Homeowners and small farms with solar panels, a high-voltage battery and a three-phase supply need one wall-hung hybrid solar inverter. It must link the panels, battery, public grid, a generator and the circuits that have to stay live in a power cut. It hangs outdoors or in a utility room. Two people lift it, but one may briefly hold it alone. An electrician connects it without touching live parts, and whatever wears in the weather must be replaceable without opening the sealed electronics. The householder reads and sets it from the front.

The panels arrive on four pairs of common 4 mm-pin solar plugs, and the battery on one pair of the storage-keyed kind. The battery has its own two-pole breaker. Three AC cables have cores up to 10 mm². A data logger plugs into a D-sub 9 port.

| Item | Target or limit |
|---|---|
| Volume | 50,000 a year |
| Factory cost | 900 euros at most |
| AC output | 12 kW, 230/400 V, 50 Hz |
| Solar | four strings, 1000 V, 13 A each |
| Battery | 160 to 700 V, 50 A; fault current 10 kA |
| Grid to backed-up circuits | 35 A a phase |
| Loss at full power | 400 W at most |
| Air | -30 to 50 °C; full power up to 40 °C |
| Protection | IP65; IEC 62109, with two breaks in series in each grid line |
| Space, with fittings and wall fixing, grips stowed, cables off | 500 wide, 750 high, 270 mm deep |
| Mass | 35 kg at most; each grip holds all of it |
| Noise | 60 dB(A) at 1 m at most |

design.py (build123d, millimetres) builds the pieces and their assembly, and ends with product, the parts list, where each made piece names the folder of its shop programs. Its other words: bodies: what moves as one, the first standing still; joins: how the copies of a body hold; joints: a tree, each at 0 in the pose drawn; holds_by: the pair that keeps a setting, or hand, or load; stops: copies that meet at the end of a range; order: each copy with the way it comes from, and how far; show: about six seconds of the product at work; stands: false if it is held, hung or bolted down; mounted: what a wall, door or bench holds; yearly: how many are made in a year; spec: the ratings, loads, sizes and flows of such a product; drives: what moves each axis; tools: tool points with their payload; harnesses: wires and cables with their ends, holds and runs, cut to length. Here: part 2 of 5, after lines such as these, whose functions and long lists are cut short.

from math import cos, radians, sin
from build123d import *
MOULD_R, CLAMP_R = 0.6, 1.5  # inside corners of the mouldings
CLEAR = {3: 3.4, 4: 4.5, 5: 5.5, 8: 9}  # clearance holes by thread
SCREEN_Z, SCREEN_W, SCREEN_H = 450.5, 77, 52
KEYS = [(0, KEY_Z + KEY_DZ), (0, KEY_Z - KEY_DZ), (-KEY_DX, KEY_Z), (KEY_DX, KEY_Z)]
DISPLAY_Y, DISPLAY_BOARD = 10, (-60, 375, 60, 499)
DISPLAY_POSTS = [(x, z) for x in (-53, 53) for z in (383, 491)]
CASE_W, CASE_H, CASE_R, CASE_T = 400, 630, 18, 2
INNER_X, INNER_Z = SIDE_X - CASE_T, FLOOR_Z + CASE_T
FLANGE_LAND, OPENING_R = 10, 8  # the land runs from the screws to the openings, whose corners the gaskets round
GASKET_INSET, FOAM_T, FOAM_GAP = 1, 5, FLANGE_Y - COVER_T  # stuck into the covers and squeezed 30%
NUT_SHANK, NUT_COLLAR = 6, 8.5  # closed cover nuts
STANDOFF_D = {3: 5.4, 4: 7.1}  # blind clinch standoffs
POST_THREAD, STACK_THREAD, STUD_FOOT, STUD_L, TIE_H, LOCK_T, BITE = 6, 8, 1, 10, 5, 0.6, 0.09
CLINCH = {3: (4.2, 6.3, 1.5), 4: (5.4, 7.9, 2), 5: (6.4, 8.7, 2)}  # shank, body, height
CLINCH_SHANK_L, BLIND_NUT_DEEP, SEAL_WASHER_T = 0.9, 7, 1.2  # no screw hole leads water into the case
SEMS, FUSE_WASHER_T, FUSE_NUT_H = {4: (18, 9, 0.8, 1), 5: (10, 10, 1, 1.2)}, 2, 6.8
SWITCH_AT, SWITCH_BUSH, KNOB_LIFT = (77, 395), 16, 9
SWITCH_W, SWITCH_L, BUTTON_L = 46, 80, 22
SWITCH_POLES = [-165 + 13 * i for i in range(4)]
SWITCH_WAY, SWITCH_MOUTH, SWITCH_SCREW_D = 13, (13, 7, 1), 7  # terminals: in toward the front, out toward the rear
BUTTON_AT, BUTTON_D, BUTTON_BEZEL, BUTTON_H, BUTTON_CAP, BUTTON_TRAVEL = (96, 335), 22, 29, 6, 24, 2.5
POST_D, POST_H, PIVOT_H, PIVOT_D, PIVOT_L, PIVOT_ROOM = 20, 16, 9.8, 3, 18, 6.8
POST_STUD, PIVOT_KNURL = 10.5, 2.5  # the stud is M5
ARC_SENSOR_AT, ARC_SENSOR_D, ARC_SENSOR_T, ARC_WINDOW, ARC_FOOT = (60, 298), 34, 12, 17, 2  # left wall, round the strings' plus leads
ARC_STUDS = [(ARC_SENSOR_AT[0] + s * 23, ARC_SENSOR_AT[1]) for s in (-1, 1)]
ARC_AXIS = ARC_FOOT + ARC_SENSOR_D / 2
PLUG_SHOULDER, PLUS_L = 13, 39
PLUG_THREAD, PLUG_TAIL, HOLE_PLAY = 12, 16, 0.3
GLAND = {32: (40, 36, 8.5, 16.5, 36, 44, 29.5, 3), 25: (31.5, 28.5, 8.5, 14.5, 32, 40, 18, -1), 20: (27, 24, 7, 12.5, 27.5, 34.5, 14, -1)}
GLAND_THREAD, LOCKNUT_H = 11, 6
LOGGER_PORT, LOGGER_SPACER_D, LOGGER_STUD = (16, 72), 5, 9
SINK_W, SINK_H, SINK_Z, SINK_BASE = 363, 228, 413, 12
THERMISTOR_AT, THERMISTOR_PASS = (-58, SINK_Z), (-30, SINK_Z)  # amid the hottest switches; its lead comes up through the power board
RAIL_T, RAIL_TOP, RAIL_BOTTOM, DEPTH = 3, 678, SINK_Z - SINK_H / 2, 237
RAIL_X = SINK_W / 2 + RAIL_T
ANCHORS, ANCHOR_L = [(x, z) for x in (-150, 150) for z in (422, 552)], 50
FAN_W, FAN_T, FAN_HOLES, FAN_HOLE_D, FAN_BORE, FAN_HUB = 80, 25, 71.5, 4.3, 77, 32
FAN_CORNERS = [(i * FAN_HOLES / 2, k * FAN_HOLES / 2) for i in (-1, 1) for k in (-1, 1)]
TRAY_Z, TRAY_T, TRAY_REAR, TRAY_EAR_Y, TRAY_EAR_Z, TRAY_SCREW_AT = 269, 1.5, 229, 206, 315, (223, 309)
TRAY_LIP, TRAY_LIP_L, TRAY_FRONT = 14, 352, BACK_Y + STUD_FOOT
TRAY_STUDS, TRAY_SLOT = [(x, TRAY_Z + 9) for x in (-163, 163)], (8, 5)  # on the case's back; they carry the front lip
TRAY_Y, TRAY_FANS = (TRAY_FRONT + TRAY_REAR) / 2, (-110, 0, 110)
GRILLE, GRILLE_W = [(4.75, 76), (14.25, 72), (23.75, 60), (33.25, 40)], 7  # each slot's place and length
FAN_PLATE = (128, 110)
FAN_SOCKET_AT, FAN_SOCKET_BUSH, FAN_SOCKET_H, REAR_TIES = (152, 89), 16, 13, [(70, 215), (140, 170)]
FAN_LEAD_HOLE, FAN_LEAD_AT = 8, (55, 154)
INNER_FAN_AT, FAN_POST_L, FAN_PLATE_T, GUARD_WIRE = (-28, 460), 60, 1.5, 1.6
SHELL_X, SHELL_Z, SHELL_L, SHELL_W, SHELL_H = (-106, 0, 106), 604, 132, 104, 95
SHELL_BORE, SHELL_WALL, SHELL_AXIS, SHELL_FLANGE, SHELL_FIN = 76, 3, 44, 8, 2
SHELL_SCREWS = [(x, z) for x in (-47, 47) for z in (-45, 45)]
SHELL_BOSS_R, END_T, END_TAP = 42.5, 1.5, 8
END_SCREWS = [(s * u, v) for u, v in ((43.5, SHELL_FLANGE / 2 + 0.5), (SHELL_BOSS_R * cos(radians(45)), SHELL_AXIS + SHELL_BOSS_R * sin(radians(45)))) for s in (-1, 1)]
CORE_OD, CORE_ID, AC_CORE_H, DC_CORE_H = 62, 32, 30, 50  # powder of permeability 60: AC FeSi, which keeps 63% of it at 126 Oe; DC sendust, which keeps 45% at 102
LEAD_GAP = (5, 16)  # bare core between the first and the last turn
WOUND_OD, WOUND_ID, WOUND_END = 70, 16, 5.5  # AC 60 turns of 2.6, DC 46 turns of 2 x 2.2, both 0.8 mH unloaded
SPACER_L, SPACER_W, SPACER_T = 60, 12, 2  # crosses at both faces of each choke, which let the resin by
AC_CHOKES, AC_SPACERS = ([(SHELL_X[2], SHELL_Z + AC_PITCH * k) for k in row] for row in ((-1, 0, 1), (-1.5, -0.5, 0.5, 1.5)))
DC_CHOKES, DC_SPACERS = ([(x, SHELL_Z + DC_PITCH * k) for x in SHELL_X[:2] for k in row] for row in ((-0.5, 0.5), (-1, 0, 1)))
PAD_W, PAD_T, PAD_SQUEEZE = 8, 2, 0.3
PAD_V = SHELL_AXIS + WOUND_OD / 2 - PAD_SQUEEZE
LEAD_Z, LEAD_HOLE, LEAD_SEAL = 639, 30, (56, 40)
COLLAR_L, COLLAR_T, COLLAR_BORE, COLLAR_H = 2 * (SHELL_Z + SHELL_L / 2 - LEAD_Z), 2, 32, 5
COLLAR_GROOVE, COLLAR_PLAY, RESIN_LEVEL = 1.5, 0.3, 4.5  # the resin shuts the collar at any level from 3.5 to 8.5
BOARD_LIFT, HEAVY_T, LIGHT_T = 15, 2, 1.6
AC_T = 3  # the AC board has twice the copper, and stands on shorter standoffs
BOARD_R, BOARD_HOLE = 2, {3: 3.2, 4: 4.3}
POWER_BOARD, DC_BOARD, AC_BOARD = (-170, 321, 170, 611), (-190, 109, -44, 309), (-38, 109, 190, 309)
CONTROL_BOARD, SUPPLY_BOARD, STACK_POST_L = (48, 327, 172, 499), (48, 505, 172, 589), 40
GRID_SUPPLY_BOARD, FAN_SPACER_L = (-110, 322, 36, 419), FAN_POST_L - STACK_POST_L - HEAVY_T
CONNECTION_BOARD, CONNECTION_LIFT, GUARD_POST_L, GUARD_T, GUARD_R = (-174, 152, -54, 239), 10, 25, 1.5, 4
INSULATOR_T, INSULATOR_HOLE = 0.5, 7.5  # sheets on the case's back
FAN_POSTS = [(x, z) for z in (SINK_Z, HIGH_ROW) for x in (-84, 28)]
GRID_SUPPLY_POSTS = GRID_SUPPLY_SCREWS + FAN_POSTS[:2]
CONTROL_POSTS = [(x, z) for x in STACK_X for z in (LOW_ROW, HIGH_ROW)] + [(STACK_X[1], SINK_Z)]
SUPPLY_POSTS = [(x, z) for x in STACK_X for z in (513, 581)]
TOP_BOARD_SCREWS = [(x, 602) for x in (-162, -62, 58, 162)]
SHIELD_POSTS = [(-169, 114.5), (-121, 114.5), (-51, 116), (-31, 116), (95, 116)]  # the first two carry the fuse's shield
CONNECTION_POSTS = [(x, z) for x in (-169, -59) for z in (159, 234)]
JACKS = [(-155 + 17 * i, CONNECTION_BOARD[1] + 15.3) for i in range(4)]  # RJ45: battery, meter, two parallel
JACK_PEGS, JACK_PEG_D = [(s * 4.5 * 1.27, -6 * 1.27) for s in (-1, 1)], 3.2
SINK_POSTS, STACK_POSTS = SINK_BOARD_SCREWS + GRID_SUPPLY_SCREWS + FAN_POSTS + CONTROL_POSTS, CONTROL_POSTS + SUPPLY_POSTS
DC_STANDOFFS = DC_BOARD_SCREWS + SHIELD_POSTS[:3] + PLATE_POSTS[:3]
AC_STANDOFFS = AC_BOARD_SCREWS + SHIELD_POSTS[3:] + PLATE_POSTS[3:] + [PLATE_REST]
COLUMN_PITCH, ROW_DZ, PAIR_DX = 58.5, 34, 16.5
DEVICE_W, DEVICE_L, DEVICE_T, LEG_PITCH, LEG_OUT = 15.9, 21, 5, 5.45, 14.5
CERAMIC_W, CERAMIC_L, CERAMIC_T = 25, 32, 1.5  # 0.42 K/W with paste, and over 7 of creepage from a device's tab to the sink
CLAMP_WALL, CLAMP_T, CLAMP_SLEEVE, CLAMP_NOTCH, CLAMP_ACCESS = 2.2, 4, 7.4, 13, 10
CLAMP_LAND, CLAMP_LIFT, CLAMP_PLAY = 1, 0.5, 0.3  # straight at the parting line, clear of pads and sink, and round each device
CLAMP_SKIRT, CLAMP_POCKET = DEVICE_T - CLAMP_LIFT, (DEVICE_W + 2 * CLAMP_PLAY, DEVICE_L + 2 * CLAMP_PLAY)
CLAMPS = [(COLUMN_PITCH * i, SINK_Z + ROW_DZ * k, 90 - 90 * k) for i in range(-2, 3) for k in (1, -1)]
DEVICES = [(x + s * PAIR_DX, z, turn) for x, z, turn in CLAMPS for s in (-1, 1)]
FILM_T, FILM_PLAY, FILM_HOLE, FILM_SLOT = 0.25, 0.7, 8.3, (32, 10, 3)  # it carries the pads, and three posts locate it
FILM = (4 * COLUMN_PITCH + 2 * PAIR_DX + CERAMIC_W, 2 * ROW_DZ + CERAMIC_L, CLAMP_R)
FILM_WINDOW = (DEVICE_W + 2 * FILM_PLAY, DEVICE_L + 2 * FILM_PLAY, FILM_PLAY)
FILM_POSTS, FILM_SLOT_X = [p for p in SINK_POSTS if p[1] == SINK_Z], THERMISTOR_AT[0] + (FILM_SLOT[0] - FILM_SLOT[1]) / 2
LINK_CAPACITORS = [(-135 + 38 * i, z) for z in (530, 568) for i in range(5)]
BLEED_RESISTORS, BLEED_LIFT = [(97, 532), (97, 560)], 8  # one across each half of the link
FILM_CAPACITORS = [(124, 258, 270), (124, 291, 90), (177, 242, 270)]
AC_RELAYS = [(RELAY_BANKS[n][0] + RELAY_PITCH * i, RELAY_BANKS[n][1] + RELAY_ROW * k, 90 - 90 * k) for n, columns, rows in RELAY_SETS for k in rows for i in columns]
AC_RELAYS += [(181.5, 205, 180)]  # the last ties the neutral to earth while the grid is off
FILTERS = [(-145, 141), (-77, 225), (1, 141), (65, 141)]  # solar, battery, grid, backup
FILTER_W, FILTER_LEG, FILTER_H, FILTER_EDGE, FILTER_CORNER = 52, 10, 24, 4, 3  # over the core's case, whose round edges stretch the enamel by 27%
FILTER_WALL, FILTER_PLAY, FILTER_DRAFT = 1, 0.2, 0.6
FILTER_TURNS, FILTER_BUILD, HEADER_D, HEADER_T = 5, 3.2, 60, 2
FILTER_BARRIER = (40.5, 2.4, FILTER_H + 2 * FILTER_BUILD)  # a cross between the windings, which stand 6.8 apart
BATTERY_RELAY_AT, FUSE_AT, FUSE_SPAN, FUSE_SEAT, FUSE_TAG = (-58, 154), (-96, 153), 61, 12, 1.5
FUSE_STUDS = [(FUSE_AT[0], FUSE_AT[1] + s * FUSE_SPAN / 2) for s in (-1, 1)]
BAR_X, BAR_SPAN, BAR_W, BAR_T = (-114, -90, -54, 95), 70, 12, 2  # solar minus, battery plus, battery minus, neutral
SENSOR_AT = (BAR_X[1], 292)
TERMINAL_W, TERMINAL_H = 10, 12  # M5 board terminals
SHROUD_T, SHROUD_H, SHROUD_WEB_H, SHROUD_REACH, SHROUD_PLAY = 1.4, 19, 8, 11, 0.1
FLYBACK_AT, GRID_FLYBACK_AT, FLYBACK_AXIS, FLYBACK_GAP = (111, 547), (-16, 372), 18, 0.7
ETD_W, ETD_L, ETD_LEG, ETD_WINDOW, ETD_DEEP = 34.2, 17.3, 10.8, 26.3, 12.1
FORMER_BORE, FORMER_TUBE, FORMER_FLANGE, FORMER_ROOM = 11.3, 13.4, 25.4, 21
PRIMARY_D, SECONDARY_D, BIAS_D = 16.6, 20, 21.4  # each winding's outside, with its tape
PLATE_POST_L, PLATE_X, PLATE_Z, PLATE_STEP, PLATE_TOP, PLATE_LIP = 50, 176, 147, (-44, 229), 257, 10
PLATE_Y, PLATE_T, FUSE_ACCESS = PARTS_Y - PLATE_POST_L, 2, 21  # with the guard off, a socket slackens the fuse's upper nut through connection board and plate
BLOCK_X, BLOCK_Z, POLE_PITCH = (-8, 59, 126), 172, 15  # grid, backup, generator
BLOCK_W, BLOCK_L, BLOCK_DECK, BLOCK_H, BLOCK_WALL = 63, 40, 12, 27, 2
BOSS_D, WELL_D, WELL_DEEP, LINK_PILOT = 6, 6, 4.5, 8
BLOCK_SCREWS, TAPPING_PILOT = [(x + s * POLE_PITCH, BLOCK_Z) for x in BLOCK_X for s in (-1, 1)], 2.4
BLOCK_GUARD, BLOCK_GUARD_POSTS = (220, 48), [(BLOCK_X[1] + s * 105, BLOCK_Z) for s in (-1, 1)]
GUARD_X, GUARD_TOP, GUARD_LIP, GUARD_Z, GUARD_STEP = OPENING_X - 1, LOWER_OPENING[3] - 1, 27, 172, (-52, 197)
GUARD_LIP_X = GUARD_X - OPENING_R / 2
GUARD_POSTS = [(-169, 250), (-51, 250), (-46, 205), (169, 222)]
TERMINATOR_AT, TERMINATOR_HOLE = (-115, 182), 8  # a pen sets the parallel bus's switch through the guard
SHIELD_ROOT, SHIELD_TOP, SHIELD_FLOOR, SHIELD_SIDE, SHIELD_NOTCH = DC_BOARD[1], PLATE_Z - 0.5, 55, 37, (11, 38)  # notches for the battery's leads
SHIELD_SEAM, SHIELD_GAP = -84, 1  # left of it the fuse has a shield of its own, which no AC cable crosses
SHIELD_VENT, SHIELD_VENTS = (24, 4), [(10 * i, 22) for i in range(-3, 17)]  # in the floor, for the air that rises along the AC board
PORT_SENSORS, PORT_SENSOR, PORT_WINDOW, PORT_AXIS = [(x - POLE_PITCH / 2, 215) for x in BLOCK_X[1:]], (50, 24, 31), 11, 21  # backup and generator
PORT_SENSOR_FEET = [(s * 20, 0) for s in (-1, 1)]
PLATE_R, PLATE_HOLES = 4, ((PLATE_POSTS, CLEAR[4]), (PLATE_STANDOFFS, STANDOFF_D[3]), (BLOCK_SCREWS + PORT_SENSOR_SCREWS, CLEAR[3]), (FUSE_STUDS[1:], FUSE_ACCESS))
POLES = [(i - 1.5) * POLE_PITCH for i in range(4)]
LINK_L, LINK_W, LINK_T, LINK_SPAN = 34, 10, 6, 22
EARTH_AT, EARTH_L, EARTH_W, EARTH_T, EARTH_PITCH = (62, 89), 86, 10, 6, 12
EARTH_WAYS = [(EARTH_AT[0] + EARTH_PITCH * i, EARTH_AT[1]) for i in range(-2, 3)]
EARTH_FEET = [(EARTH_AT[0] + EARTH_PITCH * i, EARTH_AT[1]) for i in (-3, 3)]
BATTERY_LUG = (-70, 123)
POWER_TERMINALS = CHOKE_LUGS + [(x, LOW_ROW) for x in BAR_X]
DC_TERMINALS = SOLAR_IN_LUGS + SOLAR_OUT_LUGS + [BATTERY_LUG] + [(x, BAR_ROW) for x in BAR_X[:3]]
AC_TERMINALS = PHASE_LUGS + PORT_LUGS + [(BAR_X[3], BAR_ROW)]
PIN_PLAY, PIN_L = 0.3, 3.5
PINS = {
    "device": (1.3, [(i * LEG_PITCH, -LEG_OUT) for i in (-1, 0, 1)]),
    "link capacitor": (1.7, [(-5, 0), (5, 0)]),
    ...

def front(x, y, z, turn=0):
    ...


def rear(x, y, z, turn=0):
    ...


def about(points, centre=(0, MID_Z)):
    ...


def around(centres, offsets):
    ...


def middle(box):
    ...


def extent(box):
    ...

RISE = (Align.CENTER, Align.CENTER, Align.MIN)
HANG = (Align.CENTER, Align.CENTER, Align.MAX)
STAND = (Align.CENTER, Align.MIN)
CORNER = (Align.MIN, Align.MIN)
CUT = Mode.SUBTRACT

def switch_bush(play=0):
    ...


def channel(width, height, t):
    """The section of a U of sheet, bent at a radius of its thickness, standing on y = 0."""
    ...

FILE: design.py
def make_fan_tray():
    """Three grilles between two lips; the ends fold up outside the rails. With its two screws out, it slides off its studs toward the wall and drops."""
    t, length, width = TRAY_T, 2 * (RAIL_X + TRAY_T), TRAY_REAR - TRAY_FRONT
    ends, lips = Plane.XZ * channel(length, TRAY_EAR_Z - TRAY_Z, t), Plane.YZ * channel(width, TRAY_LIP, t)
    with BuildPart() as tray:
        extrude(ends, amount=width / 2, both=True)
        with BuildSketch(Plane.YZ):
            with Locations((-width / 2, RAIL_BOTTOM - TRAY_Z)):
                Rectangle(TRAY_EAR_Y - TRAY_FRONT, TRAY_EAR_Z - RAIL_BOTTOM, align=CORNER)
            with Locations(about([TRAY_SCREW_AT], (TRAY_Y, TRAY_Z))):
                Circle(CLEAR[4] / 2)
        extrude(amount=length / 2, both=True, mode=CUT)
        with BuildSketch():
            with GridLocations(0, width, 1, 2):
                Rectangle(TRAY_LIP_L + 4 * t, 6 * t)  # bend reliefs
        extrude(amount=t, mode=CUT)
        extrude(lips, amount=TRAY_LIP_L / 2, both=True)
        with BuildSketch(Plane.XZ.offset(width / 2)):
            with Locations(about(TRAY_STUDS, (0, TRAY_Z))):
                SlotOverall(*TRAY_SLOT)
        extrude(amount=-t, mode=CUT)
        fans = [(x, 0) for x in TRAY_FANS]
        with BuildSketch():
            for y, slot in GRILLE:
                with Locations(around(fans, [(0, -y), (0, y)])):
                    SlotOverall(slot, GRILLE_W)
            with Locations(around(fans, FAN_CORNERS)):
                Circle(CLEAR[5] / 2)
            with Locations(about([FAN_LEAD_AT], (0, TRAY_Y))):
                Circle(FAN_LEAD_HOLE / 2)
        extrude(amount=t, mode=CUT)
    return tray.part


def make_fan_plate():
    with BuildPart() as plate:
        with BuildSketch():
            RectangleRounded(*FAN_PLATE, 6)
            Circle(FAN_BORE / 2, mode=CUT)
            for places, d in ((FAN_CORNERS, CLEAR[5]), (about(FAN_POSTS, INNER_FAN_AT), CLEAR[4])):
                with Locations(places):
                    Circle(d / 2, mode=CUT)
        extrude(amount=FAN_PLATE_T)
    return plate.part


# ---------------------------------------------------------------- Chokes


def trough(width, start=0):
    """A round-bottomed outline about the chokes' axis, from y = start."""
    with BuildSketch(mode=Mode.PRIVATE) as outline:
        with Locations((0, SHELL_AXIS)):
            Circle(width / 2)
            Rectangle(width, SHELL_AXIS - start, align=(Align.CENTER, Align.MAX))
    return outline.sketch


def shell_room(start=0):
    bore = trough(SHELL_BORE, start)
    with BuildSketch(mode=Mode.PRIVATE) as room:
        add(bore)
        Rectangle(SHELL_BORE + 2, PAD_V + PAD_T, align=STAND, mode=Mode.INTERSECT)
    return room.sketch


def shell_section():
    """The finned extrusion; its mouth and flanges lie on y = 0."""
    body, room = trough(SHELL_BORE + 2 * SHELL_WALL), shell_room()
    with BuildSketch(mode=Mode.PRIVATE) as section:
        add(body)
        RectangleRounded(SHELL_W, SHELL_FLANGE, 1, align=STAND)
        with Locations([(0, SHELL_AXIS - 9 * k) for k in range(4)]):
            SlotOverall(SHELL_W, SHELL_FIN)
        for angle in range(15, 180, 15):
            reach = min(SHELL_W / 2 / abs(cos(radians(angle))), (SHELL_H - SHELL_AXIS) / sin(radians(angle)), 60) - 0.5
            with Locations(Pos(0, SHELL_AXIS) * Rot(0, 0, angle) * Pos(reach / 2, 0)):
                SlotOverall(reach, SHELL_FIN)
        with Locations(END_SCREWS[2:]):
            Circle(3.5)
        add(room, mode=CUT)
        with Locations((0, FOAM_GAP - COLLAR_PLAY)):
            Rectangle(SHELL_BORE + 2 * COLLAR_GROOVE, COLLAR_T + COLLAR_PLAY, align=STAND, mode=CUT)
    return section.sketch


def make_choke_shell():
    section = shell_section()
    with BuildPart() as shell:
        extrude(section, amount=SHELL_L / 2, both=True)
        with Locations([(u, v, s * SHELL_L / 2) for u, v in END_SCREWS for s in (-1, 1)]):
            Cylinder(1.5, 2 * END_TAP, mode=CUT)
        with BuildSketch(Plane.XZ):
            with Locations(SHELL_SCREWS):
                Circle(2)
        extrude(amount=-SHELL_FLANGE, mode=CUT)
    return shell.part


def make_shell_end_plate():
    body = trough(SHELL_BORE + 2 * SHELL_WALL, 0.5)
    with BuildPart() as plate:
        with BuildSketch():
            add(body)
            with Locations((0, END_SCREWS[0][1])):
                SlotCenterToCenter(2 * END_SCREWS[1][0], 8)
            with Locations(END_SCREWS[2:]):
                Circle(4.5)
            with Locations(END_SCREWS):
                Circle(CLEAR[3] / 2, mode=CUT)
        extrude(amount=END_T / 2, both=True)
    return plate.part


def make_choke_pad():
    with BuildPart() as pad:
        Box(PAD_W, SHELL_L, PAD_T, align=RISE)
    return pad.part


def pad_places():
    """In a shell: on its bottom and on both its walls."""
    return [front(0, PAD_V + PAD_T, 0), *(Pos(s * SHELL_BORE / 2, SHELL_AXIS - PAD_W / 2) * Rot(0, 0, -90 * s) * front(0, 0, 0) for s in (-1, 1))]


def make_choke_spacer():
    with BuildPart() as spacer:
        with BuildSketch() as cross:
            Rectangle(SPACER_L, SPACER_W)
            Rectangle(SPACER_W, SPACER_L)
            fillet(cross.vertices(), SPACER_T)
        extrude(amount=SPACER_T / 2, both=True)
    return spacer.part


def collar_bore():
    with BuildPart() as bore:
        with BuildSketch():
            Circle(COLLAR_BORE / 2)
        extrude(amount=COLLAR_H, taper=1)
    return bore.part


def make_lead_collar():
    """Slides into the shell's grooves. The lead seal presses on its face, z = 0, and its neck dips into the resin."""
    bore = collar_bore()
    with BuildPart() as collar:
        with BuildSketch():
            RectangleRounded(SHELL_BORE + 2 * (COLLAR_GROOVE - COLLAR_PLAY), COLLAR_L, MOULD_R)
        extrude(amount=COLLAR_T)
        with BuildSketch(Plane.XY.offset(COLLAR_T)):
            Circle(COLLAR_BORE / 2 + 0.75 * COLLAR_T)
        extrude(amount=COLLAR_H - COLLAR_T, taper=1)
        fillet(collar.edges(Select.LAST).filter_by(GeomType.CIRCLE).group_by(Axis.Z)[0], MOULD_R)
        add(bore, mode=CUT)
    return collar.part


def ring_section(outside, inside, height, radius):
    with BuildSketch(Plane.XZ, mode=Mode.PRIVATE) as section:
        with Locations(((outside + inside) / 4, 0)):
            RectangleRounded((outside - inside) / 2, height, radius)
    return section.sketch


def core_section(height):
    return ring_section(CORE_OD, CORE_ID, height, 2)


def wound_section(height):
    return ring_section(WOUND_OD, WOUND_ID, height + 2 * WOUND_END, 7)


def toroid(section):
    with BuildPart() as ring:
        revolve(section, Axis.Z)
    return ring.part


def winding(height):
    wound, core = wound_section(height), core_section(height)
    with BuildPart() as turns:
        revolve(wound, Axis.Z)
        revolve(core, Axis.Z, mode=CUT)
        with Locations((0, -WOUND_OD / 2, 0)):
            Box(LEAD_GAP[0], WOUND_OD - CORE_OD + 2, LEAD_GAP[1], mode=CUT)
    return turns.part


def make_ac_choke_core():
    return toroid(core_section(AC_CORE_H))


def make_dc_choke_core():
    return toroid(core_section(DC_CORE_H))


def make_ac_choke_winding():
    return winding(AC_CORE_H)


def make_dc_choke_winding():
    return winding(DC_CORE_H)


def potting(chokes, spacers, height):
    """Fills the shell round its chokes, up into the lead collar."""
    room, choke, pad, spacer, collar = shell_room(RESIN_LEVEL), toroid(wound_section(height)), make_choke_pad(), make_choke_spacer(), make_lead_collar()
    with BuildPart() as resin:
        extrude(room, amount=SHELL_L / 2, both=True)
        with Locations(pad_places()):
            add(pad, mode=CUT)
        for piece, places in ((choke, chokes), (spacer, spacers)):
            with Locations([(0, SHELL_AXIS, z - SHELL_Z) for x, z in places]):
                add(piece, mode=CUT)
        with Locations(rear(0, FOAM_GAP, LEAD_Z - SHELL_Z)):
            add(collar, mode=CUT)
    return resin.part


def make_ac_potting():
    return potting(AC_CHOKES, AC_SPACERS, AC_CORE_H)


def make_dc_potting():
    return potting(DC_CHOKES[:2], DC_SPACERS[:3], DC_CORE_H)


def make_lead_seal():
    with BuildPart() as seal:
        with BuildSketch():
            Circle(LEAD_SEAL[0] / 2)
            Circle(LEAD_SEAL[1] / 2, mode=CUT)
        extrude(amount=FOAM_T)
    return seal.part


def filter_frame(inset):
    """A square frame with a leg for each of four lines."""
    with BuildSketch(mode=Mode.PRIVATE) as frame:
        RectangleRounded(FILTER_W - 2 * inset, FILTER_W - 2 * inset, FILTER_LEG + FILTER_CORNER - inset)
        RectangleRounded(FILTER_W - 2 * (FILTER_LEG - inset), FILTER_W - 2 * (FILTER_LEG - inset), FILTER_CORNER + inset, mode=CUT)
    return frame.sketch


def make_filter_core():
    frame = filter_frame(FILTER_WALL + FILTER_PLAY)
    with BuildPart() as core:
        extrude(frame, amount=(FILTER_H - FILTER_PLAY) / 2 - FILTER_WALL, both=True)
        fillet(core.edges().filter_by(Plane.XY), FILTER_EDGE - FILTER_WALL)
    return core.part


def filter_trough(inset):
    """The outside of half a core case, or its inside."""
    frame = filter_frame(inset)
    with BuildPart() as trough:
        extrude(frame, amount=FILTER_H / 2 - inset)
        draft(trough.faces().filter_by(Plane.XY, reverse=True), Plane.XY, FILTER_DRAFT)
        fillet(trough.edges().group_by(Axis.Z)[-1], FILTER_EDGE - inset)
    return trough.part


def make_filter_case():
    """One of two like halves, which are cemented rim to rim round the core and keep the windings off it."""
    outside, hollow = filter_trough(0), filter_trough(FILTER_WALL)
    with BuildPart() as case:
        add(outside)
        add(hollow, mode=CUT)
    return case.part


def make_filter_winding():
    """Five turns of 3.0 on the cased leg at +y. Its two tinned ends go down through the header into the board."""
    d, pins = PINS["header"]
    (x, y), under = pins[2], -(FILTER_H + FILTER_BUILD) / 2
    with BuildPart() as coil:
        with BuildSketch(Plane.YZ):
            with Locations(((FILTER_W - FILTER_LEG) / 2, 0)):
                RectangleRounded(FILTER_LEG + 2 * FILTER_BUILD, FILTER_H + 2 * FILTER_BUILD, FILTER_EDGE + FILTER_BUILD)
                RectangleRounded(FILTER_LEG, FILTER_H, FILTER_EDGE, mode=CUT)
        extrude(amount=FILTER_TURNS * FILTER_BUILD / 2, both=True)
        with BuildLine():
            FilletPolyline((0, y, under), (x, y, under), (x, y, under - FILTER_BUILD / 2 - HEADER_T - PIN_L), radius=0.6 * d)
        with BuildSketch(Plane((0, y, under), z_dir=(1, 0, 0))):
            Circle(d / 2)
        mirror(sweep(), Plane.YZ)
    return coil.part


def make_filter_header():
    """Holds the windings' eight ends at the pitch of the board's holes. Its cross stands in the core's window, and parts the lines."""
    (places, d), (long, thick, high) = pin_holes("header", [(0, 0)]), FILTER_BARRIER
    with BuildPart() as header:
        Cylinder(HEADER_D / 2, HEADER_T, align=RISE)
        with BuildSketch(Plane.XY.offset(HEADER_T)):
            for angle in (45, -45):
                Rectangle(long, thick, rotation=angle)
        extrude(amount=high)
        draft(header.faces().filter_by_position(Axis.Z, 2 * HEADER_T, high), Plane.XY.offset(HEADER_T), FILTER_DRAFT)
        fillet(header.edges().filter_by(GeomType.LINE).filter_by_position(Axis.Z, 0.75 * HEADER_T, high).filter_by(lambda edge: edge.is_interior), MOULD_R)
        with Locations(places):
            Hole(d / 2)
    return header.part


def make_flyback_core():
    """One half, standing on its outer legs. The middle leg is short by half the air gap."""
    with BuildPart() as core:
        Box(ETD_W, ETD_LEG, ETD_L, align=RISE)
        Cylinder(ETD_WINDOW / 2, ETD_DEEP, align=RISE, mode=CUT)
        with BuildSketch(Plane.XY.offset(FLYBACK_GAP / 2)):
            Circle(ETD_LEG / 2 - 0.1)
        extrude(amount=ETD_DEEP)
    return core.part


def flyback_winding(inside, outside):
    with BuildPart() as coil:
        with BuildSketch():
            Circle(outside / 2)
            Circle(inside / 2, mode=CUT)
        extrude(amount=FORMER_ROOM / 2, both=True)
    return coil.part


def make_flyback_primary():
    """50 turns of 0.63 in two layers: 0.52 mH."""
    return flyback_winding(FORMER_TUBE, PRIMARY_D)


def make_flyback_bias_winding():
    """Six turns of 3 x 0.4: the controller's supply. It lies outermost, where the leakage spike doesn't reach it."""
    return flyback_winding(SECONDARY_D, BIAS_D)


def make_flyback_secondary():
    """Five turns of 4 x 0.8 in one layer, triple insulated."""
    return flyback_winding(PRIMARY_D, SECONDARY_D)


def make_charging_secondary():
    """150 turns of 0.2, triple insulated, in three taped layers: 650 V for the link, and a swing of 1625 V."""
    return flyback_winding(PRIMARY_D, SECONDARY_D)


# ---------------------------------------------------------------- Bars and terminals


def clamp_hollow():
    """A pocket for each device with the notch that its legs pass, and the room round the sleeve."""
    rim = Plane.XY.offset(-CLAMP_SKIRT)
    with BuildPart() as hollow:
        with BuildSketch(rim):
            Rectangle(2 * (PAIR_DX - CLAMP_WALL) - CLAMP_POCKET[0], CLAMP_POCKET[1])
            with GridLocations(2 * PAIR_DX, 0, 2, 1):
                Rectangle(*CLAMP_POCKET)
        extrude(amount=CLAMP_SKIRT, taper=1)
        fillet(hollow.edges().filter_by_position(Axis.Z, 1 - CLAMP_SKIRT, 0), MOULD_R)
        with BuildSketch(Plane.XZ) as notches:
            with Locations([(s * PAIR_DX, -CLAMP_SKIRT) for s in (-1, 1)]):
                Trapezoid(CLAMP_NOTCH, CLAMP_SKIRT - 1, 88, align=STAND)
            fillet(notches.vertices().group_by(Axis.Y)[-1], MOULD_R)
        extrude(amount=LEG_OUT)
    return hollow.part


def make_device_clamp():
    """A cap that holds two semiconductors in its pockets and presses them down. Its sleeve insulates the screw, down between their pads."""
    hollow = clamp_hollow()
    with BuildPart() as clamp:
        with BuildSketch(Plane.XY.offset(-CLAMP_SKIRT)):
            RectangleRounded(CLAMP_POCKET[0] + 2 * (PAIR_DX + CLAMP_WALL), CLAMP_POCKET[1] + 2 * CLAMP_WALL, MOULD_R + CLAMP_WALL)
        extrude(amount=CLAMP_LAND)
        extrude(clamp.faces().sort_by(Axis.Z)[-1], amount=CLAMP_SKIRT + CLAMP_T - CLAMP_LAND, taper=1)
        fillet(clamp.edges().group_by(Axis.Z)[-1], CLAMP_WALL)
        add(hollow, mode=CUT)
        with BuildSketch():
            Circle(CLAMP_SLEEVE / 2)
        extrude(amount=-CLAMP_SKIRT - CERAMIC_T, taper=1)
        fillet(clamp.edges(Select.LAST).filter_by(GeomType.CIRCLE).group_by(Axis.Z)[-1], CLAMP_R)
        Hole(CLEAR[4] / 2)
    return clamp.part


def make_ceramic_pad():
    with BuildPart() as pad:
        with BuildSketch():
            RectangleRounded(CERAMIC_W, CERAMIC_L, CLAMP_R)
        extrude(amount=CERAMIC_T)
    return pad.part


def make_leg_insulator():
    """Stuck onto the rims of all the ceramic pads, with a window for each device. It covers the sink under the legs and between the pads."""
    centre = (0, SINK_Z)
    with BuildPart() as film:
        with BuildSketch():
            RectangleRounded(*FILM)
            with Locations(about(DEVICES, centre)):
                RectangleRounded(*FILM_WINDOW, mode=CUT)
            with Locations(about(FILM_POSTS + CLAMPS, centre)):
                Circle(FILM_HOLE / 2, mode=CUT)
            with Locations((FILM_SLOT_X, 0)):
                RectangleRounded(*FILM_SLOT, mode=CUT)
        extrude(amount=FILM_T)
    return film.part


def make_terminal_shroud():
    """Stands on the board astride a terminal. Its cheeks are barriers to the next poles, and keep the lug's barrel, at +y, from turning."""
    inner, length = TERMINAL_W / 2 + SHROUD_PLAY, TERMINAL_W / 2 + SHROUD_REACH
    with BuildPart() as shroud:
        with BuildSketch():
            with Locations([(s * (inner + SHROUD_T / 2), SHROUD_REACH - length / 2) for s in (-1, 1)]):
                Rectangle(SHROUD_T, length)
        extrude(amount=SHROUD_H, taper=0.6)
        with BuildSketch():
            with Locations((0, inner + MOULD_R / 2)):
                Rectangle(2 * inner + SHROUD_T, SHROUD_T, align=STAND)
        extrude(amount=SHROUD_WEB_H, taper=0.6)
        fillet(shroud.edges().filter_by(lambda edge: edge.is_interior), MOULD_R)
    return shroud.part


def make_bus_bar():
    with BuildPart() as bar:
        with BuildSketch():
            RectangleRounded(BAR_W, BAR_SPAN + BAR_W, 2)
            with GridLocations(0, BAR_SPAN, 1, 2):
                Circle(CLEAR[5] / 2, mode=CUT)
        extrude(amount=BAR_T)
    return bar.part


def make_earth_bar():
    with BuildPart() as bar:
        Box(EARTH_L, EARTH_W, EARTH_T, align=RISE)
        with Locations(about(EARTH_WAYS, EARTH_AT)):
            Hole(2.5)
        with Locations(about(EARTH_FEET, EARTH_AT)):
            Hole(CLEAR[4] / 2)
    return bar.part


def make_terminal_plate():
    """Carries the terminal blocks and the connection board; a lip stiffens its lower edge, which is y = 0."""
    t, origin = PLATE_T, (0, PLATE_Z)
    outline = [(-PLATE_X, PLATE_Z + 2 * t), (PLATE_X, PLATE_Z + 2 * t), (PLATE_X, PLATE_STEP[1]), PLATE_STEP, (PLATE_STEP[0], PLATE_TOP), (-PLATE_X, PLATE_TOP)]
    with BuildPart() as plate:
        with BuildSketch() as face:
            Polygon(*about(outline, origin), align=None)
            fillet(face.vertices().sort_by(Axis.Y)[2:], PLATE_R)
            for places, d in PLATE_HOLES:
                with Locations(about(places, origin)):
                    Circle(d / 2, mode=CUT)
        extrude(amount=t)
        with BuildSketch(Plane.YZ):
            with Locations((2 * t, -t)):
                Circle(2 * t)
                Circle(t, mode=CUT)
                Rectangle(2 * t, 2 * t, align=(Align.MAX, Align.MIN), mode=Mode.INTERSECT)
            with Locations((0, t - PLATE_LIP)):
                Rectangle(t, PLATE_LIP - 2 * t, align=CORNER)
        extrude(amount=PLATE_X, both=True)
    return plate.part


def block_hollow():
    with BuildPart() as hollow:
        with BuildSketch():
            RectangleRounded(BLOCK_W - 2 * BLOCK_WALL, BLOCK_L - 2 * BLOCK_WALL, 1)
        extrude(amount=BLOCK_DECK - BLOCK_WALL, taper=1)
        fillet(hollow.edges().group_by(Axis.Z)[-1], MOULD_R)
    return hollow.part


def make_terminal_block():
    """A four-pole barrier block, cored from below. Closed wells take the tips of the terminal screws, blind bosses the links' screws and its own."""
    w, hollow, ceiling = BLOCK_WALL, block_hollow(), BLOCK_DECK - BLOCK_WALL
    poles, feet = [(x, 0) for x in POLES], [(-POLE_PITCH, 0), (POLE_PITCH, 0)]
    wells = around(poles, [(0, -LINK_SPAN / 2), (0, LINK_SPAN / 2)])
    with BuildPart() as block:
        with BuildSketch():
            RectangleRounded(BLOCK_W, BLOCK_L, 1)
        extrude(amount=BLOCK_H, taper=1)
        add(hollow, mode=CUT)
        with BuildSketch(Plane.XZ) as bays:
            with Locations([(x, BLOCK_DECK) for x in POLES]):
                Trapezoid(POLE_PITCH - 0.75 * w, BLOCK_H - BLOCK_DECK, 91, align=STAND)
            fillet(bays.vertices().group_by(Axis.Y)[0], MOULD_R)
        extrude(amount=BLOCK_L / 2, both=True, mode=CUT)
        for places, d, height in ((feet, BOSS_D, ceiling), (poles, BOSS_D, LINK_PILOT - w / 4), (wells, WELL_D + 1.75 * w, WELL_DEEP)):
            with BuildSketch(Plane.XY.offset(ceiling)):
                with Locations(places):
                    Circle(d / 2)
            extrude(amount=-height, taper=1)
            fillet(block.edges(Select.LAST).filter_by(GeomType.CIRCLE).group_by(Axis.Z)[-1], MOULD_R)
        for places, d, level, depth in ((feet, TAPPING_PILOT, 0, 9.5), (poles, TAPPING_PILOT, BLOCK_DECK, -LINK_PILOT), (wells, WELL_D, BLOCK_DECK, -WELL_DEEP)):
            with BuildSketch(Plane.XY.offset(level)):
                with Locations(places):
                    Circle(d / 2)
            extrude(amount=depth, taper=0.6, mode=CUT)
            fillet(block.edges(Select.LAST).filter_by(GeomType.CIRCLE).group_by(Axis.Z)[-1 if depth > 0 else 0], MOULD_R)
    return block.part


def make_terminal_link():
    with BuildPart() as link:
        with BuildSketch():
            Rectangle(LINK_W, LINK_L)
            Circle(CLEAR[3] / 2, mode=CUT)
            with GridLocations(0, LINK_SPAN, 1, 2):
                Circle(2.5, mode=CUT)  # M5 for ring lugs
        extrude(amount=LINK_T)
    return link.part


def guard_outline(top):
    neck = [(GUARD_X, GUARD_TOP - 2 * OPENING_R), (GUARD_LIP_X, GUARD_TOP - OPENING_R), (GUARD_LIP_X, top)]
    return [(-GUARD_X, GUARD_Z), (GUARD_STEP[0], GUARD_Z), GUARD_STEP, (GUARD_X, GUARD_STEP[1]), *neck, *((-x, z) for x, z in neck[::-1])]


def flange(height, t):
    """The section of a flange and its bend, at a radius of one thickness. The sheet ends at x = 0, and lies on y = 0."""
    both = channel(4 * t + 2 * height, height, t)
    with BuildSketch(mode=Mode.PRIVATE) as section:
        with Locations((-height, 0)):
            add(both)
        Rectangle(2 * t, height, align=CORNER, mode=Mode.INTERSECT)
    return section.sketch


def make_clear_guard():
    """Covers the bars, lugs and the way to the fuse, and leaves jacks and terminals free. Its lip reaches forward to the cross bar."""
    origin, lip = (0, GUARD_TOP - 2 * GUARD_T), Plane.YZ * flange(GUARD_LIP, GUARD_T)
    with BuildPart() as guard:
        with BuildSketch() as face:
            Polygon(*about(guard_outline(origin[1]), origin), align=None)
            fillet(face.vertices().sort_by(Axis.Y)[:-2], GUARD_R)
            with Locations(about(GUARD_POSTS, origin)):
                Circle(CLEAR[3] / 2, mode=CUT)
            with Locations(about([TERMINATOR_AT], origin)):
                Circle(TERMINATOR_HOLE / 2, mode=CUT)
        extrude(amount=GUARD_T)
        extrude(lip, amount=GUARD_LIP_X, both=True)
    return guard.part


def shield_pan(way, posts, lead_x):
    """A pan over the boards' lower ends; way is 1 right of the seam and -1 left of it. Its face is z = 0, and its floor, at +y, drops over a lead of the battery."""
    t, (wide, deep) = GUARD_T, SHIELD_NOTCH
    ends, floor = Plane.XZ * channel(2 * GUARD_X, SHIELD_SIDE, t), Plane.YZ * flange(SHIELD_FLOOR, t)
    with BuildPart() as shield:
        extrude(ends, amount=SHIELD_TOP - SHIELD_ROOT)
        extrude(floor, amount=GUARD_X - 3 * t, both=True)
        split(bisect_by=Plane((SHIELD_SEAM + way * SHIELD_GAP / 2, 0, 0), z_dir=(way, 0, 0)))
        with Locations([(x, SHIELD_ROOT - z) for x, z in posts]):
            Hole(CLEAR[4] / 2)
        with BuildSketch(Plane.XZ):
            with Locations((lead_x, SHIELD_FLOOR)):
                SlotOverall(2 * deep, wide, rotation=90)
        extrude(amount=-2 * t, mode=CUT)
    return shield.part


def make_fuse_shield():
    return shield_pan(-1, SHIELD_POSTS[:2], FUSE_AT[0])


def make_lower_shield():
    pan = shield_pan(1, SHIELD_POSTS[2:], BATTERY_LUG[0])
    with BuildPart() as shield:
        add(pan)
        with BuildSketch(Plane.XZ):
            with Locations(SHIELD_VENTS):
                SlotOverall(*SHIELD_VENT, rotation=90)
        extrude(amount=-2 * GUARD_T, mode=CUT)
    return shield.part


def make_terminal_guard():
    """Keeps fingers off the live AC screws while the wiring cover is off."""
    with BuildPart() as guard:
        with BuildSketch():
            RectangleRounded(*BLOCK_GUARD, GUARD_R)
            with Locations(about(BLOCK_GUARD_POSTS, (BLOCK_X[1], BLOCK_Z))):
                Circle(CLEAR[3] / 2, mode=CUT)
        extrude(amount=GUARD_T)
    return guard.part

# ---------------------------------------------------------------- Circuit boards, bare, about their middles


def pin_holes(kind, places):
    """The holes for one kind of large part; a third figure in a place turns the part."""
    d, pins = PINS[kind]
    spots = [Vector(p[0], p[1]) + Vector(*pin).rotate(Axis.Z, p[2] if len(p) > 2 else 0) for p in places for pin in pins]
    return [(v.X, v.Y) for v in spots], d + PIN_PLAY


def board(box, thickness, *holes):
    with BuildPart() as bare:
        with BuildSketch():
            RectangleRounded(*extent(box), BOARD_R)
            for places, d in holes:
                with Locations(about(places, middle(box))):
                    Circle(d / 2, mode=CUT)
        extrude(amount=thickness)
    return bare.part


def make_power_board():
    return board(POWER_BOARD, HEAVY_T, (SINK_POSTS + TOP_BOARD_SCREWS + SUPPLY_POSTS, BOARD_HOLE[4]), (CLAMPS + [THERMISTOR_PASS], CLAMP_ACCESS),
                 pin_holes("device", DEVICES), pin_holes("link capacitor", LINK_CAPACITORS), pin_holes("bleed resistor", BLEED_RESISTORS), pin_holes("terminal", POWER_TERMINALS))


def make_dc_board():
    return board(DC_BOARD, HEAVY_T, (DC_STANDOFFS, BOARD_HOLE[4]), pin_holes("terminal", DC_TERMINALS), pin_holes("header", FILTERS[:2]),
                 pin_holes("fuse stud", FUSE_STUDS), pin_holes("battery relay", [BATTERY_RELAY_AT]), pin_holes("sensor", [SENSOR_AT]))


def make_ac_board():
    return board(AC_BOARD, AC_T, (AC_STANDOFFS, BOARD_HOLE[4]), pin_holes("terminal", AC_TERMINALS), pin_holes("header", FILTERS[2:]),
                 pin_holes("ac relay", AC_RELAYS), pin_holes("film capacitor", FILM_CAPACITORS))


def make_dc_insulator():
    return board(DC_BOARD, INSULATOR_T, (DC_STANDOFFS, INSULATOR_HOLE))


def make_ac_insulator():
    return board(AC_BOARD, INSULATOR_T, (AC_STANDOFFS, INSULATOR_HOLE))


def make_control_board():
    return board(CONTROL_BOARD, LIGHT_T, (CONTROL_POSTS, BOARD_HOLE[4]))


def make_supply_board():
    return board(SUPPLY_BOARD, LIGHT_T, (SUPPLY_POSTS, BOARD_HOLE[4]), pin_holes("former", [FLYBACK_AT]))


def make_grid_supply_board():
    return board(GRID_SUPPLY_BOARD, HEAVY_T, (GRID_SUPPLY_POSTS, BOARD_HOLE[4]), pin_holes("former", [GRID_FLYBACK_AT]))


def make_connection_board():
    return board(CONNECTION_BOARD, LIGHT_T, (CONNECTION_POSTS, BOARD_HOLE[3]), (around(JACKS, JACK_PEGS), JACK_PEG_D), (FUSE_STUDS[1:], FUSE_ACCESS))


def make_display_board():
    return board(DISPLAY_BOARD, LIGHT_T, (DISPLAY_POSTS, BOARD_HOLE[3]), pin_holes("key", KEYS), pin_holes("screen", [(0, SCREEN_Z)]))


# ---------------------------------------------------------------- Standard parts


def make_pan_screw(d, length):
    """ISO 7045, and the tapping screws 2.9 and 4.8."""
    head, high = {2.9: (5.5, 2.4), 3: (5.6, 2.4), 4: (8, 3.1), 4.8: (9.1, 4), 5: (9.5, 3.7)}[d]
    with BuildPart() as screw:
        Cylinder(head / 2, high, align=RISE)
        fillet(screw.edges().sort_by(Axis.Z)[-1], 0.55 * high)
        Cylinder(d / 2, length, align=HANG)
        chamfer(screw.edges().sort_by(Axis.Z)[0], 0.12 * d)
        with BuildSketch(Plane.XY.offset(high)):
            Rectangle(d, d / 4)
            Rectangle(d / 4, d)
        extrude(amount=-0.6 * high, mode=CUT)
    return screw.part


def make_sems_screw(d):
    """With a captive plain and a conical washer (DIN 6900); the plain one's face is z = 0."""
    length, across, plain, conical = SEMS[d]
    bare = make_pan_screw(d, length)
    with BuildPart() as screw:
        Cylinder(across / 2, plain, align=RISE)
        with Locations((0, 0, plain)):
            Cone(across / 2 - 0.2, across / 2 - 0.6, conical, align=RISE)
        with Locations((0, 0, plain + conical)):
            add(bare)
    return screw.part


def make_shell_screw():
    """The teeth under its flange bite through the coat, round an O-ring that seals the hole."""
    bare = make_pan_screw(4, 10 + STUD_FOOT)
    with BuildPart() as screw:
        Cylinder(5, STUD_FOOT, align=RISE)
        with Locations((0, 0, STUD_FOOT)):
            add(bare)
    return screw.part


def make_cover_screw():
    """ISO 10642 M4x12."""
    with BuildPart() as screw:
        Cone(2, 4.48, 2.48, align=HANG)
        Cylinder(2, 12, align=HANG)
        with BuildSketch():
            RegularPolygon(1.25, 6, major_radius=False)
        extrude(amount=-1.8, mode=CUT)
    return screw.part


def make_nut(d, flats, height):
    with BuildPart() as nut:
        Cylinder(0.58 * flats, height, align=RISE)
        chamfer(nut.edges().filter_by(GeomType.CIRCLE), min(0.07 * flats, height / 5))
        with BuildSketch():
            RegularPolygon(flats / 2, 6, major_radius=False)
            Circle(d / 2, mode=CUT)
        extrude(amount=height, mode=Mode.INTERSECT)
    return nut.part


def make_washer(bore, outside, thickness):
    with BuildPart() as washer:
        Cylinder(outside / 2, thickness, align=RISE)
        Hole(bore / 2)
    return washer.part


def make_fuse_nut():
    """M8 with a captive conical washer (DIN 6796), which is drawn pressed flat and lifts with the nut."""
    washer, plain = make_washer(8.4, 18, FUSE_WASHER_T), make_nut(8, 13, FUSE_NUT_H)
    with BuildPart() as nut:
        add(washer)
        with Locations((0, 0, FUSE_WASHER_T)):
            add(plain)
    return nut.part


def make_clinch_nut(d):
    shank, body, height = CLINCH[d]
    with BuildPart() as nut:
        Cylinder(body / 2, height, align=RISE)
        Cylinder(shank / 2, CLINCH_SHANK_L, align=HANG)
        Hole(d / 2)
    return nut.part


def make_blind_nut(d):
    """A clinch nut with a closed cap."""
    shank, body, height = CLINCH[d]
    with BuildPart() as nut:
        Cylinder(body / 2, height, align=RISE)
        Cylinder((shank + BITE) / 2, CLINCH_SHANK_L, align=HANG)  # its serrated ring
        Cylinder(d / 2 + 0.8, BLIND_NUT_DEEP + 1, align=RISE)
        chamfer(nut.edges().sort_by(Axis.Z)[-1], 0.5)
        Cylinder(d / 2, 2 * BLIND_NUT_DEEP, mode=CUT)
    return nut.part


def make_cover_nut():
    """Closed end; its collar is the cover's hard stop."""
    with BuildPart() as nut:
        Cylinder(NUT_COLLAR / 2, FOAM_GAP, align=RISE)
        Cylinder(NUT_SHANK / 2, 10, align=HANG)
        Cylinder((NUT_SHANK + BITE) / 2, CASE_T, align=HANG)  # its knurl
        with Locations((0, 0, FOAM_GAP)):
            CounterSinkHole(2, 2.7, 12, 90)
    return nut.part


def make_blind_standoff(d, length):
    with BuildPart() as standoff:
        Cylinder(STANDOFF_D[d] / 2, length, align=RISE)
        Cylinder((STANDOFF_D[d] + BITE) / 2, 1.5, align=RISE)  # the head, which sinks flush into the sheet
        with Locations((0, 0, length)):
            Hole(d / 2, 2 * d + 1)
    return standoff.part


def make_post(d, length, stud=POST_THREAD):
    """A hexagon spacer, male below and female above."""
    with BuildPart() as post:
        with BuildSketch():
            RegularPolygon({3: 5.5, 4: 7}[d] / 2, 6, major_radius=False)
        extrude(amount=length)
        Cylinder(d / 2, stud, align=HANG)
        with Locations((0, 0, length)):
            Hole(d / 2, 2 * d + 1)
    return post.part


def make_weld_stud():
    with BuildPart() as stud:
        Cylinder(4, STUD_FOOT, align=RISE)
        Cylinder(2, STUD_L, align=RISE)
    return stud.part


def make_handle_pin():
    with BuildPart() as pin:
        Cylinder(PIVOT_D / 2, PIVOT_L, align=RISE)
        Cylinder((PIVOT_D + BITE) / 2, PIVOT_KNURL, align=RISE)  # its straight knurl
    return pin.part


def make_wall_anchor():
    with BuildPart() as anchor:
        Cylinder(8.5, 1.6, align=RISE)
        with BuildSketch():
            RegularPolygon(6.5, 6, major_radius=False)
        extrude(amount=7)
        Cylinder(4, ANCHOR_L, align=HANG)
        chamfer(anchor.edges().sort_by(Axis.Z)[0], 1)
    return anchor.part


def make_logger_screw():
    """A flanged shoulder screw, on which the data logger's foot is hooked."""
    with BuildPart() as screw:
        with Locations((0, 0, 3)):
            Cylinder(3.7, 4.6, align=RISE)
            fillet(screw.edges().sort_by(Axis.Z)[-1], 2)
            Cylinder(4.5, 0.8, align=RISE)
        Cylinder(2.4, 3, align=RISE)
        Cylinder(2, LOGGER_STUD, align=HANG)
        with BuildSketch(Plane.XY.offset(7.6)):
            Rectangle(4, 1)
            Rectangle(1, 4)
        extrude(amount=-2, mode=CUT)
    return screw.part


def make_grommet(hole, bore, sheet):
    with BuildPart() as grommet:
        Cylinder(hole / 2 + 1, sheet + 4)
        Hole(bore / 2)
        fillet(grommet.edges().filter_by(GeomType.CIRCLE), 1)
        with BuildSketch():
            Circle(hole)
            Circle(hole / 2, mode=CUT)
        extrude(amount=sheet / 2, both=True, mode=CUT)
    return grommet.part


def make_tie_mount():
    with BuildPart() as mount:
        Box(19, 19, 1.5, align=RISE)
        Box(7, 10, TIE_H, align=RISE)
        with Locations((0, 0, 1.5)):
            Box(7, 6, 1.8, align=RISE, mode=CUT)
    return mount.part


# ---------------------------------------------------------------- Bought units


def make_gland(thread):
    """Body, domed cap nut and sealing plug; the shoulder is z = 0."""
    flats, neck, body_h, neck_h, cap_h, dome_h, mouth, plug = GLAND[thread]
    with BuildPart() as gland:
        with BuildSketch(Plane.XY.offset(neck_h)):
            RegularPolygon(flats / 2, 6, major_radius=False)
        extrude(amount=cap_h - neck_h)
        Cone(flats / 2 + 1.7 * cap_h, flats / 2 - 0.2, cap_h, align=RISE, mode=Mode.INTERSECT)
        with Locations((0, 0, cap_h)):
            Cylinder(flats / 2 - 0.2, dome_h - cap_h, align=RISE)
        fillet(gland.edges().sort_by(Axis.Z)[-1], min(0.75 * (dome_h - cap_h), (flats - mouth) / 2 + 0.5))
        with BuildSketch():
            RegularPolygon(flats / 2, 6, major_radius=False)
        extrude(amount=body_h)
        Cylinder(neck / 2, neck_h, align=RISE)
        Cylinder(thread / 2, GLAND_THREAD, align=HANG)
        with Locations((0, 0, cap_h)):
            Cylinder(thread / 2 - 2.75, cap_h + GLAND_THREAD, align=HANG, mode=CUT)
        with Locations((0, 0, dome_h)):
            if plug > 0:
                Cone(mouth / 2 - 1.5, mouth / 2, plug, align=RISE)
            else:
                Cylinder(mouth / 2, -plug, align=HANG, mode=CUT)
    return gland.part


def plug_body():
    with BuildPart() as body:
        Cylinder(9.4, 3, align=RISE)
        Cylinder(7.2, PLUG_SHOULDER, align=RISE)
        Cylinder(PLUG_THREAD / 2, PLUG_TAIL, align=HANG)
    return body.part


def make_plus_connector():
    """PV male, panel kind M12: sleeve 12, mouth 9.7 x 5, bore 8.1 to 23 deep, pin 4, and a latch window at each side."""
    body = plug_body()
    with BuildPart() as plug:
        add(body)
        Cylinder(6, PLUS_L, align=RISE)
        with BuildSketch():
            RectangleRounded(7, 18, 1)
        extrude(amount=PLUS_L)
        with BuildSketch(Plane.XY.offset(PLUG_SHOULDER)):
            RectangleRounded(12.4, 18, 3)
        extrude(amount=10)
        with BuildSketch(Plane.XY.offset(PLUS_L)):
            RectangleRounded(12.4, 18, 3)
        extrude(amount=-6.5)
        with Locations([(0, s * 7.1, PLUS_L) for s in (-1, 1)]):
            Box(4, 1.8, 16, align=HANG, mode=CUT)
        with Locations([(0, s * 8, PLUS_L - 6.5) for s in (-1, 1)]):
            Box(4, 3, 9.5, align=HANG, mode=CUT)
        with Locations((0, 0, PLUS_L)):
            CounterBoreHole(8.1 / 2, 9.7 / 2, 5, 23)
        Cylinder(2, PLUS_L - 14, align=RISE)
    return plug.part


def make_minus_connector():
    """PV female, panel kind M12: barrel 8 x 22.5 with a step of 9.2 x 4.5, and two latch arms."""
    body = plug_body()
    with BuildPart() as plug:
        add(body)
        with Locations((0, 0, PLUG_SHOULDER)):
            Cylinder(4.6, 4.5, align=RISE)
            Cylinder(4, 22.5, align=RISE)
        with BuildSketch(Plane.YZ):
            with Locations((0, PLUG_SHOULDER)):
                Polygon((6.4, -5), (7.8, -5), (7.8, 7), (9, 7), (7.4, 12), (6.4, 12), align=None)
            mirror(about=Plane.YZ)
        extrude(amount=1.8, both=True)
        with Locations((0, 0, PLUG_SHOULDER + 22.5)):
            Hole(2.1, 18)
    return plug.part


def make_vent():
    with BuildPart() as vent:
        Cylinder(8, 6, align=RISE)
        fillet(vent.edges().sort_by(Axis.Z)[-1], 1.5)
        with BuildSketch():
            RegularPolygon(8.5, 6, major_radius=False)
        extrude(amount=3)
        Cylinder(PLUG_THREAD / 2, GLAND_THREAD, align=HANG)
        Cylinder(3, GLAND_THREAD, align=HANG, mode=CUT)
    return vent.part


def make_fan_socket():
    """M12 circular socket (IEC 61076-2-101) with a sealing shoulder and a bush M16; its leads are potted in."""
    with BuildPart() as socket:
        with BuildSketch():
            RegularPolygon(9.5, 6, major_radius=False)
        extrude(amount=4)
        Cylinder(7.5, FAN_SOCKET_H, align=RISE)
        Cylinder(FAN_SOCKET_BUSH / 2, GLAND_THREAD, align=HANG)
        with BuildSketch(Plane.XY.offset(FAN_SOCKET_H)):
            Circle(6)
            Circle(4.1, mode=CUT)
        extrude(amount=-9, mode=CUT)
    return socket.part


def make_arc_sensor():
    """A wide-band current transformer on a foot, which hears an arc in the strings."""
    with BuildPart() as sensor:
        with BuildSketch(Plane.XZ):
            with Locations((0, ARC_AXIS)):
                Circle(ARC_SENSOR_D / 2)
                Rectangle(ARC_SENSOR_D, ARC_AXIS, align=(Align.CENTER, Align.MAX))
                Circle(ARC_WINDOW / 2, mode=CUT)
        extrude(amount=ARC_SENSOR_T / 2, both=True)
        with BuildSketch():
            SlotCenterToCenter(ARC_STUDS[1][0] - ARC_STUDS[0][0], ARC_SENSOR_T)
            with Locations(about(ARC_STUDS, ARC_SENSOR_AT)):
                Circle(CLEAR[4] / 2, mode=CUT)
        extrude(amount=ARC_FOOT)
    return sensor.part


def make_port_sensor():
    """Three current transformers, staggered in one case; a ring lug passes each window."""
    with BuildPart() as sensor:
        Box(*PORT_SENSOR, align=RISE)
        fillet(sensor.edges().filter_by(Axis.Y).group_by(Axis.Z)[-1], 4)
        with Locations([(POLE_PITCH * i, 0, PORT_AXIS) for i in (-1, 0, 1)]):
            Cylinder(PORT_WINDOW / 2, PORT_SENSOR[1], rotation=(90, 0, 0), mode=CUT)
        with Locations(PORT_SENSOR_FEET):
            Cylinder(TAPPING_PILOT / 2, 9.5, align=RISE, mode=CUT)
    return sensor.part


def make_isolator_body():
    """Snap mechanism and four contact decks behind a threaded bush with two flats; the wall's inner face is z = 0."""
    bush, decks, half = switch_bush(), [-INNER_X - x for x in SWITCH_POLES], SWITCH_W / 2
    with BuildPart() as body:
        with BuildSketch():
            RectangleRounded(SWITCH_W - 3, SWITCH_W - 3, 4)
        extrude(amount=-SWITCH_L)
        with BuildSketch():
            RectangleRounded(SWITCH_W, SWITCH_W, 4)
        extrude(amount=-24)
        with BuildSketch(*[Plane.XY.offset(z) for z in decks]):
            RectangleRounded(SWITCH_W, SWITCH_W, 3)
        extrude(amount=5.5, both=True)
        with Locations([(s * SWITCH_WAY, -half, z) for s in (-1, 1) for z in decks]):
            Box(*SWITCH_MOUTH, rotation=(90, 0, 0), align=HANG, mode=CUT)
        with BuildSketch(*[Plane((s * half, SWITCH_SCREW_D - half, z), z_dir=(s, 0, 0)) for s in (-1, 1) for z in decks]):
            Circle(SWITCH_SCREW_D / 2 + 0.5)
            Circle(SWITCH_SCREW_D / 2, mode=CUT)
            Rectangle(SWITCH_SCREW_D + 0.5, 1)
        extrude(amount=-2, mode=CUT)
        extrude(bush, amount=CASE_T + KNOB_LIFT - 0.3)
        Cylinder(3.05, CASE_T + KNOB_LIFT, align=RISE, mode=CUT)
    return body.part


def make_isolator_knob():
    """A wing on a round skirt; the short end, +y, is the pointer."""
    with BuildPart() as knob:
        with BuildSketch(Plane.YZ):
            with BuildLine():
                Polyline((15, 19.5), (19.5, 1.5), (18, 0), (-18, 0), (-24, 4.5), (-18.5, 24))
                ThreePointArc((-18.5, 24), (-2, 20.5), (15, 19.5))
            make_face()
        extrude(amount=5.5, both=True)
        fillet(knob.edges().filter_by(Axis.X, reverse=True).filter_by_position(Axis.Z, 5, 30), 1)
        Cylinder(19, 2, align=RISE)
        with Locations((0, 0, 2)):
            Cone(19, 6, 2.5, align=RISE)
        Cylinder(3, KNOB_LIFT + CASE_T, align=HANG)
    return knob.part


def make_button_body():
    """A 22 mm device."""
    with BuildPart() as body:
        Cylinder(BUTTON_BEZEL / 2, BUTTON_H, align=RISE)
        fillet(body.edges().sort_by(Axis.Z)[-1], 1)
        Cylinder(BUTTON_D / 2, BUTTON_L, align=HANG)
        with Locations((0, 0, BUTTON_H)):
            CounterBoreHole(6.05, BUTTON_CAP / 2 + 0.1, 2 + BUTTON_TRAVEL, 16)
    return body.part
